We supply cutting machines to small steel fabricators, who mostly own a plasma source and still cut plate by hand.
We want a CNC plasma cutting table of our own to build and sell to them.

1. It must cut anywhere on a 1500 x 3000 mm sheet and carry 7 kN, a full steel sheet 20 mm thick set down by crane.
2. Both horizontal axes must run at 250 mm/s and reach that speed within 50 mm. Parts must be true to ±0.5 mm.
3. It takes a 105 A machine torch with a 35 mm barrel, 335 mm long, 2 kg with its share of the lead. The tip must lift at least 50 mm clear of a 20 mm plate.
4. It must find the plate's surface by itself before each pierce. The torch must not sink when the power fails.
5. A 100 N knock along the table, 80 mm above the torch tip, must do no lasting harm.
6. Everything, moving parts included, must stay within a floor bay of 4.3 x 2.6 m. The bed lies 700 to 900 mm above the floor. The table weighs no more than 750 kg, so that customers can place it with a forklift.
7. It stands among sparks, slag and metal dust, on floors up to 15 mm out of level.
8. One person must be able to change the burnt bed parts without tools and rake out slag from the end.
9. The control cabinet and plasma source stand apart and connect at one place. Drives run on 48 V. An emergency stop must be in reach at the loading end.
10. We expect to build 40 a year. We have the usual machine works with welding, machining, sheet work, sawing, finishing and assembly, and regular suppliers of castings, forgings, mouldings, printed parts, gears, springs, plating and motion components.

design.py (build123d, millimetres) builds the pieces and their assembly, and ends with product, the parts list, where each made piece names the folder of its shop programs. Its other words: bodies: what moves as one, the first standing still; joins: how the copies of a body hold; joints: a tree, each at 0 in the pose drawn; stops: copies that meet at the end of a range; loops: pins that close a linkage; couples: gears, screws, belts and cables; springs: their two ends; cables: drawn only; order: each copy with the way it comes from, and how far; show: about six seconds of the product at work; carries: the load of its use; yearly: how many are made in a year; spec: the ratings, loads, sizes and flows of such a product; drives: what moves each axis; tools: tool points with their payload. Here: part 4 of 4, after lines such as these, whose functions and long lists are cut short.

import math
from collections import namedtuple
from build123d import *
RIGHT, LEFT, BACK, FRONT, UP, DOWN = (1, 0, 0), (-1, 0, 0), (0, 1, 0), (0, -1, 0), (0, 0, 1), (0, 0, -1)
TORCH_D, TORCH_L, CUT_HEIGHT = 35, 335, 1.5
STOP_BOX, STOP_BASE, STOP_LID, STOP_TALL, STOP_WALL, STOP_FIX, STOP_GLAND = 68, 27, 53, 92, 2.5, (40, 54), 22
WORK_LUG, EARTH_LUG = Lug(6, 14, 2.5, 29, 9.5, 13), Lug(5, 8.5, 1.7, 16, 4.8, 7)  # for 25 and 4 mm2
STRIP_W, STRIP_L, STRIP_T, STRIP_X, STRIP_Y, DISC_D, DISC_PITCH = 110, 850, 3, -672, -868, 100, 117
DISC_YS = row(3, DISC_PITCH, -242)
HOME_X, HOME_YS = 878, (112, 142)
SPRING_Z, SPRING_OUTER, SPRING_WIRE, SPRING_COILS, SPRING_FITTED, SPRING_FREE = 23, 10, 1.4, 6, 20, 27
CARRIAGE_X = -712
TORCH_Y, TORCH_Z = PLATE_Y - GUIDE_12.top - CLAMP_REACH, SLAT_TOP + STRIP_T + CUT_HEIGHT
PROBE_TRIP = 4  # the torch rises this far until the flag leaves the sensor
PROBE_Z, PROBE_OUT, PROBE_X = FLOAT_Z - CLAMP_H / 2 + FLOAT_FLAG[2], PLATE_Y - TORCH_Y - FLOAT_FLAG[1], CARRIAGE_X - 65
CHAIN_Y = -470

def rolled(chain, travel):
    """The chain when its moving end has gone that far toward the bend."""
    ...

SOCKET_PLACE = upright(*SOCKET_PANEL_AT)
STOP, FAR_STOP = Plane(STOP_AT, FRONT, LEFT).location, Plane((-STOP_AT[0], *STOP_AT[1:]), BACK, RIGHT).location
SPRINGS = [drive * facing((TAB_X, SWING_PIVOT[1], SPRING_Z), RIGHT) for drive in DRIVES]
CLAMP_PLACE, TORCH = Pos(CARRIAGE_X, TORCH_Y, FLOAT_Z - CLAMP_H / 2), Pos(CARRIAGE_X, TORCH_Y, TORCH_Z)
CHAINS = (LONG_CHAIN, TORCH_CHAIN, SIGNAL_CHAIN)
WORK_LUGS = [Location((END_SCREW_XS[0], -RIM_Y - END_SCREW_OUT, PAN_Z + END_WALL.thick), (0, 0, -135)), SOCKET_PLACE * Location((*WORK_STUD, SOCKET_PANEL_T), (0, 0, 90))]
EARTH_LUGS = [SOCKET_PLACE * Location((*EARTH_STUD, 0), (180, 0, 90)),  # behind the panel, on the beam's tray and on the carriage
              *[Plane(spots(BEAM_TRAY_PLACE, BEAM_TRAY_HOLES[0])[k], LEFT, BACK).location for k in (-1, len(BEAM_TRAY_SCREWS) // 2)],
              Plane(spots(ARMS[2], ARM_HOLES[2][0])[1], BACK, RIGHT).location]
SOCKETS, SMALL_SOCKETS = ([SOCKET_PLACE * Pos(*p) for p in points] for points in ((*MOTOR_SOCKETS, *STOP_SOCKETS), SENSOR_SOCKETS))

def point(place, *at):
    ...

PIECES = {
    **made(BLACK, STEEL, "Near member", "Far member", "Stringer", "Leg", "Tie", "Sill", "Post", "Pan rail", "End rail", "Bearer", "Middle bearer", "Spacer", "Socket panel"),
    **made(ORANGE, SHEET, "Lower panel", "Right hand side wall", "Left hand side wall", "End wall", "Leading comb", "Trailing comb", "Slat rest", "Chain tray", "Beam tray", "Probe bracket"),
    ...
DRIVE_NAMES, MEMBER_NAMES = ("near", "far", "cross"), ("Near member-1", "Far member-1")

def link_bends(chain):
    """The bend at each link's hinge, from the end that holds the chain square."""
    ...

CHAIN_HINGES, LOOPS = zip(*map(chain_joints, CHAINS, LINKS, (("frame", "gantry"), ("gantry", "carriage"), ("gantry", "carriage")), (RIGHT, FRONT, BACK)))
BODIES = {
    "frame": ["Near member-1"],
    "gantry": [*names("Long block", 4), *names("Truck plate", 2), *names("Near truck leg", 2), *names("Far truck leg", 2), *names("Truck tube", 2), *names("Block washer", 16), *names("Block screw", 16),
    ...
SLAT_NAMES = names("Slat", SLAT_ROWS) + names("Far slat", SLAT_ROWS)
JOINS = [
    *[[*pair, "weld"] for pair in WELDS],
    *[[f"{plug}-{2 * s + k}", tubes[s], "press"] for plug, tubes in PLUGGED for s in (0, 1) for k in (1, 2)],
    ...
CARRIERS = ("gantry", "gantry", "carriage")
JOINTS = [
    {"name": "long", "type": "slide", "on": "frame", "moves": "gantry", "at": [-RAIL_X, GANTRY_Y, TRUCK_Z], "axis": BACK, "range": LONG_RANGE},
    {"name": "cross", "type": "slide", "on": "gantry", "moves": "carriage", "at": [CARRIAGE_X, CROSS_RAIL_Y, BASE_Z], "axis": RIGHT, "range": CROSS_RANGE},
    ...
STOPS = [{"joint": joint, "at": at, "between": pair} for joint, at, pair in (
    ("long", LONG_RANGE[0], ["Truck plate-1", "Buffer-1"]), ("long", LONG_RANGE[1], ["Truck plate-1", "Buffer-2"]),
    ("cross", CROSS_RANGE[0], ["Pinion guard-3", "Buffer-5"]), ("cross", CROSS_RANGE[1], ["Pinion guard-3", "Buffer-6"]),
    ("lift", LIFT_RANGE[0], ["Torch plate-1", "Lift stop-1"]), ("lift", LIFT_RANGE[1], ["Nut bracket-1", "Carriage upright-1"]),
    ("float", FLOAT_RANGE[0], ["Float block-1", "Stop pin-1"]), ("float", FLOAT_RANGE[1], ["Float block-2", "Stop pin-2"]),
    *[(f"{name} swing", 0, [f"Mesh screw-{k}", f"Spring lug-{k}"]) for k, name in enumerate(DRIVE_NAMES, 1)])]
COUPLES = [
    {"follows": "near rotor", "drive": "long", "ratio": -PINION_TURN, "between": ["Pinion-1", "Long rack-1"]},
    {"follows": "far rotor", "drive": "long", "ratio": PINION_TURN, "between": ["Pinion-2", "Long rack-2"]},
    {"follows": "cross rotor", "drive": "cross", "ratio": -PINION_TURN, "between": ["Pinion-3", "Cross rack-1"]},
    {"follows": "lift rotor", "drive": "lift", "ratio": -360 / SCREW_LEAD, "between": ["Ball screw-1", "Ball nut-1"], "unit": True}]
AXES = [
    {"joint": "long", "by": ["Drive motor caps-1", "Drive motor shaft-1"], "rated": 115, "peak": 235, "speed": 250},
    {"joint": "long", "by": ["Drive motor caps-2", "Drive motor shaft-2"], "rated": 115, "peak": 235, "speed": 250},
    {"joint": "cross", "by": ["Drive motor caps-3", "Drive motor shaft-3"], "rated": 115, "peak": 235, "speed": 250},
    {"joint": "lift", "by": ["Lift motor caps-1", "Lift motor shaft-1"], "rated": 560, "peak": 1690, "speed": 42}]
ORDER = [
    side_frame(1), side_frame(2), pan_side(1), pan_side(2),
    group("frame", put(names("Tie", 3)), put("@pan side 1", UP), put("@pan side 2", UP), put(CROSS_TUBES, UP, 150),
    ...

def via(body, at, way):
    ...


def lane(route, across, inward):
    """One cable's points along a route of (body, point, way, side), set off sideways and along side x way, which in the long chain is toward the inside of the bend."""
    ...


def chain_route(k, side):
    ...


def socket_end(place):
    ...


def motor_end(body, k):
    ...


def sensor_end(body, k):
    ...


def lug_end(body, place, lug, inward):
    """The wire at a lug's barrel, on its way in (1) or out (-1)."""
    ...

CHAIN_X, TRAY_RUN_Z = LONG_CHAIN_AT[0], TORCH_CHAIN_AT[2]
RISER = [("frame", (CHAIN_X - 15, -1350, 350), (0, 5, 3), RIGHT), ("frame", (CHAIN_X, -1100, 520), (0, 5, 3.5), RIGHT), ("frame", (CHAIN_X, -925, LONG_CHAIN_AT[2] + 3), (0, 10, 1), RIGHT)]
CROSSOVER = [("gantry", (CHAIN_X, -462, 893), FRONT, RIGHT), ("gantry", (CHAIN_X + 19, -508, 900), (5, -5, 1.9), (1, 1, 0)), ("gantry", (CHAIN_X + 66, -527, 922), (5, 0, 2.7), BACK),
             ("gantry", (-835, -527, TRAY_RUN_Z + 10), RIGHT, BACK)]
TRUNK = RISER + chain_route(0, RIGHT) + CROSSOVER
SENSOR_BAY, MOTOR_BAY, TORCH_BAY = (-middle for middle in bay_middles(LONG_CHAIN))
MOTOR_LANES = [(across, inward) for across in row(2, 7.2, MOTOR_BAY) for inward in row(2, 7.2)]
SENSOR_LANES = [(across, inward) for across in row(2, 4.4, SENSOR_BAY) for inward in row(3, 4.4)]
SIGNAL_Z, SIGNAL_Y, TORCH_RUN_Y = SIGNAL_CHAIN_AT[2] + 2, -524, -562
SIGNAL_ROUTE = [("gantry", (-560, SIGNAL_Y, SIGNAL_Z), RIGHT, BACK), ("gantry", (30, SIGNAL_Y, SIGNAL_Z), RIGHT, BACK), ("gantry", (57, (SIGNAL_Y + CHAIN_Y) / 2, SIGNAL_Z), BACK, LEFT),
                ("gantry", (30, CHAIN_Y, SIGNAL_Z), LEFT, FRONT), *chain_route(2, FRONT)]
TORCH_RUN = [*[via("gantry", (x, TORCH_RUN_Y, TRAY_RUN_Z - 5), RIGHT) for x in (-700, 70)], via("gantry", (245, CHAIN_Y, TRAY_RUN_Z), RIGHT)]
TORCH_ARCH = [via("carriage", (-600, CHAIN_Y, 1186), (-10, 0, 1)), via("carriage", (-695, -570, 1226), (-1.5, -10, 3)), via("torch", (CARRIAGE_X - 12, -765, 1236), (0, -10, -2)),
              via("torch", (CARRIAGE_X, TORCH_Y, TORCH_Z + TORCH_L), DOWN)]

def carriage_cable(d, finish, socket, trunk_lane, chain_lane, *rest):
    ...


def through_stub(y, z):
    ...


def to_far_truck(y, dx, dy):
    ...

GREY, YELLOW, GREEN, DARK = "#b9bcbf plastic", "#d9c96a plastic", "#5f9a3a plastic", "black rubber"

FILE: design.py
# The cabinet and the plasma source stand apart; every lead runs from a socket of its own on the near front leg to a keyed plug at its motor or sensor.
# 48 V, 12 A from the cabinet's fused supply, through the drive contactor, to four chopper drivers at 16 microsteps: motor sockets 1 to 4 (10 A a pin) and four
#   screened 4 x 1 mm2 cables to the near (4.2 A), far (4.2 A), cross (4.2 A) and lift (2.8 A) steppers. There are no brakes, encoders or fans.
# 24 V, 2 A from the cabinet's fused logic supply: sensor sockets 1 to 6 and screened three-core leads to the near home, far home and far limit sensors, the cross
#   and the lift sensor (each sees a flag at both ends of its axis) and the float sensor; each has its own opto-isolated input, and its screen is earthed at the panel.
# 24 V stop circuit: two signal sockets, whose plugs fit no motor or sensor socket, each to one stop button's two opening contacts. The cabinet joins the two buttons
#   in series, so either button, or a pulled plug, drops the drive contactor and the torch start. Clips under the front end wall's screws hold the far lead; they are left out.
# Plasma source, 105 A at up to 300 V, pilot arc and air at 6 bar: the torch socket and the torch lead. The current returns through the sheet, the bare slats,
#   the masked lands of combs and pan frame, and the blue 25 mm2 wire to the work screw, where the source's work lead is bolted on.
# Earth: the cabinet's conductor goes to the earth screw; two green 4 mm2 wires bond the gantry and the carriage to it, past their guides.
# Each lead is tied to the combs at both ends of its chain; the ties are left out
CABLES = [
    {"d": 22, "finish": DARK, "through": socket_end(SOCKET_PLACE) + lane(TRUNK, TORCH_BAY, 0) + TORCH_RUN + lane(chain_route(1, BACK), 0, 0) + TORCH_ARCH},
    {"d": 7, "finish": GREY, "through": socket_end(SOCKETS[0]) + lane(TRUNK, *MOTOR_LANES[0]) + through_stub(-2.5, 0) + [via("gantry", (-1008, -636, 935), (0, 4, -10)), via("gantry", (-990, -556, 850), (2, 3, -10))]
     + motor_end("near drive", 0)},
    {"d": 7, "finish": DARK, "through": socket_end(SOCKETS[1]) + lane(TRUNK, *MOTOR_LANES[1]) + to_far_truck(-580, -2.5, 0) + [via("gantry", (880, -530, 862), (10, 4, -2)), via("gantry", (945, -515, 835), (10, -2, -4))]
     + motor_end("far drive", 1)},
    carriage_cable(7, YELLOW, socket_end(SOCKETS[2]), MOTOR_LANES[3], (-3.7, 0), [via("carriage", (-750, -467, 1140), (10, -1, 1))], motor_end("cross drive", 2)),
    carriage_cable(7, GREY, socket_end(SOCKETS[3]), MOTOR_LANES[2], (3.7, 0), [via("carriage", (-754, -474, 1141), (10, -1, 2)), via("carriage", (-728, -530, 1165), (-1, -10, 2))], motor_end("carriage", 3)),
    {"d": 4, "finish": GREY, "through": socket_end(SMALL_SOCKETS[0]) + lane(TRUNK, *SENSOR_LANES[0]) + through_stub(3.5, 0) + [via("gantry", (-1016, -645, 935), (0, 3, -10)), via("gantry", (-990, -612, 860), (4, 2, -6)),
     via("gantry", (-945, -606, 838), RIGHT), via("gantry", (-895, -606, 838), RIGHT), via("gantry", (-HOME_X, -570, 825), (0, 10, -3))] + sensor_end("gantry", 0)},
    {"d": 4, "finish": DARK, "through": socket_end(SMALL_SOCKETS[1]) + lane(TRUNK, *SENSOR_LANES[1]) + to_far_truck(-595, 3.5, -2.5) + sensor_end("gantry", 1)},
    {"d": 4, "finish": DARK, "through": socket_end(SMALL_SOCKETS[2]) + lane(TRUNK, *SENSOR_LANES[2]) + to_far_truck(-590, 3.5, 2.5) + sensor_end("gantry", 2)},
    carriage_cable(4, GREY, socket_end(SMALL_SOCKETS[3]), SENSOR_LANES[3], (10, 0), [via("carriage", (-755, -484, 1143), (6, -6, 2)), via("carriage", (-775, -560, 1160), (-6, -10, 0))], sensor_end("carriage", 3)),
    carriage_cable(4, GREY, socket_end(SMALL_SOCKETS[4]), SENSOR_LANES[5], (-10, 0), [via("carriage", (-740, -460, 1143), RIGHT), via("carriage", (-672, -530, 1140), FRONT)], sensor_end("carriage", 4)),
    carriage_cable(4, DARK, socket_end(SMALL_SOCKETS[5]), SENSOR_LANES[4], (0, -6), [via("carriage", (-755, -472, 1149), (10, -3, 3)), via("carriage", (-748, -560, 1150), (-2, -10, 0)), via("carriage", (-765, -655, 1139), (0, -10, -5)),
                   via("carriage", (-790, -686, 1100), (-10, -2, -4)), via("carriage", (-812, -705, 1050), (-2, -3, -10)), via("lifter", (-865, -780, PROBE_Z - 25), (-1, -10, 10))], sensor_end("lifter", 5)),
    {"d": 6, "finish": DARK, "through": socket_end(SOCKETS[4]) + [via("frame", (-1035, -1505, 300), UP), via("frame", (-1035, -1530, 470), (0, -5, 8)), via("frame", (-1005, -1625, 520), (4, -8, 1)),
     via("frame", (STOP * Pos(0, -STOP_BOX / 2 - STOP_GLAND, STOP_BASE / 2)).position, UP)]},
    {"d": 6, "finish": DARK, "through": socket_end(SOCKETS[5]) + [via("frame", (-915, -1500, 230), RIGHT), via("frame", (-842, -1515, 330), UP), via("frame", (-844, -1610, 575), UP),
     via("frame", (-760, -1610, 635), RIGHT), via("frame", (760, -1610, 635), RIGHT), via("frame", (844, -1610, 575), DOWN), via("frame", (905, -1635, 510), (10, -2, 0)),
     via("frame", (FAR_STOP * Pos(0, -STOP_BOX / 2 - STOP_GLAND, STOP_BASE / 2)).position, UP)]},
    {"d": 9, "finish": "#2f5fc4 plastic", "through": lug_end("frame", WORK_LUGS[0], WORK_LUG, -1) + [via("frame", (-800, -1628, 625), (-3, -1, -10)), via("frame", (-900, -1628, 535), (-10, 0, -2))]
     + lug_end("frame", WORK_LUGS[1], WORK_LUG, 1)},
    {"d": 4.5, "finish": GREEN, "through": lug_end("frame", EARTH_LUGS[0], EARTH_LUG, -1) + [via("frame", (CHAIN_X, -1555, 140), (0, 10, 2))] + lane(TRUNK, MOTOR_BAY, -9.5)
     + [via("gantry", (-785, -565, 976), (1, -10, 0))] + lug_end("gantry", EARTH_LUGS[1], EARTH_LUG, 1)},
    {"d": 4.5, "finish": GREEN, "through": lug_end("gantry", EARTH_LUGS[2], EARTH_LUG, -1) + [via("gantry", (-25, -565, SIGNAL_Z + 14), BACK)] + lane(SIGNAL_ROUTE[1:], 0, 6)
     + [via("carriage", (-748, CHAIN_Y, 1132), RIGHT), via("carriage", (-730, -500, 1116), (0, -10, -5))] + lug_end("carriage", EARTH_LUGS[3], EARTH_LUG, 1)},
    {"d": 52, "finish": DARK, "through": lane(RISER, 0, 0)}, {"d": 52, "finish": DARK, "through": lane(CROSSOVER[1:], 0, 0)}, {"d": 30, "finish": DARK, "through": TORCH_ARCH}]


def poses():
    for lift in (-CUT_HEIGHT, -CUT_HEIGHT - PROBE_TRIP, -CUT_HEIGHT, CUT_HEIGHT, 0):
        yield {"long": 0, "cross": 0, "lift": lift, "float": max(-CUT_HEIGHT - lift, 0)}, 0.12
    cross, long = STRIP_X - CARRIAGE_X, STRIP_Y + DISC_YS[-1] + DISC_PITCH - TORCH_Y
    for k in range(1, 41):
        radius = Vector(-cross, -long).rotate(Axis.Z, 9 * k)
        yield {"long": long + radius.Y, "cross": cross + radius.X}, 0.045
    yield {"long": 0, "cross": 0, "lift": 70}, 0.5
    for k in range(1, 301):
        share = (1 - math.cos(math.radians(1.2 * k))) / 2
        yield {"long": 700 * share, "cross": 1450 * share}, 0.014
    yield {"long": 0, "cross": 0, "lift": 0}, 0.5


def show():
    for pose, seconds in poses():
        for chain, travel in zip(CHAINS, (pose["long"], pose["cross"], -pose["cross"])):
            drawn = link_bends(chain)
            pose |= {body: bend - drawn[body] for body, bend in link_bends(rolled(chain, travel)).items()}
        yield {"move": {joint: round(value, 4) for joint, value in pose.items()}, "seconds": seconds, "steady": True}


product = {
    "name": "CNC plasma cutting table 1500 x 3000",
    "yearly": 40,
    "pieces": PIECES,
    "bodies": BODIES,
    "joins": JOINS,
    "joints": JOINTS,
    "stops": STOPS,
    "couples": COUPLES,
    "drives": AXES,
    "tools": [{"on": "Torch shield-1", "at": point(TORCH, 0, 0, 0), "payload_kg": 2}],
    "springs": [{"copy": f"Mesh spring-{k}", "from": [on, point(spring, 0, 0, SPRING_FITTED)], "to": [f"{name} drive", point(spring, 0, 0, 0)]} for k, (name, on, spring) in enumerate(zip(DRIVE_NAMES, CARRIERS, SPRINGS), 1)],
    "loops": list(LOOPS),
    "cables": CABLES,
    "order": ORDER,
    "show": list(show()),
    "carries": [{"on": SLAT_NAMES, "newtons": 7000}],  # a full sheet 20 thick
    "spec": {"grams": 565000, "volts": 48, "size": [3700, 2247, 1205],
             "loads": [{"on": "Torch body-1", "newtons": 100, "way": BACK, "at": point(TORCH, 0, 0, 80)}]}}
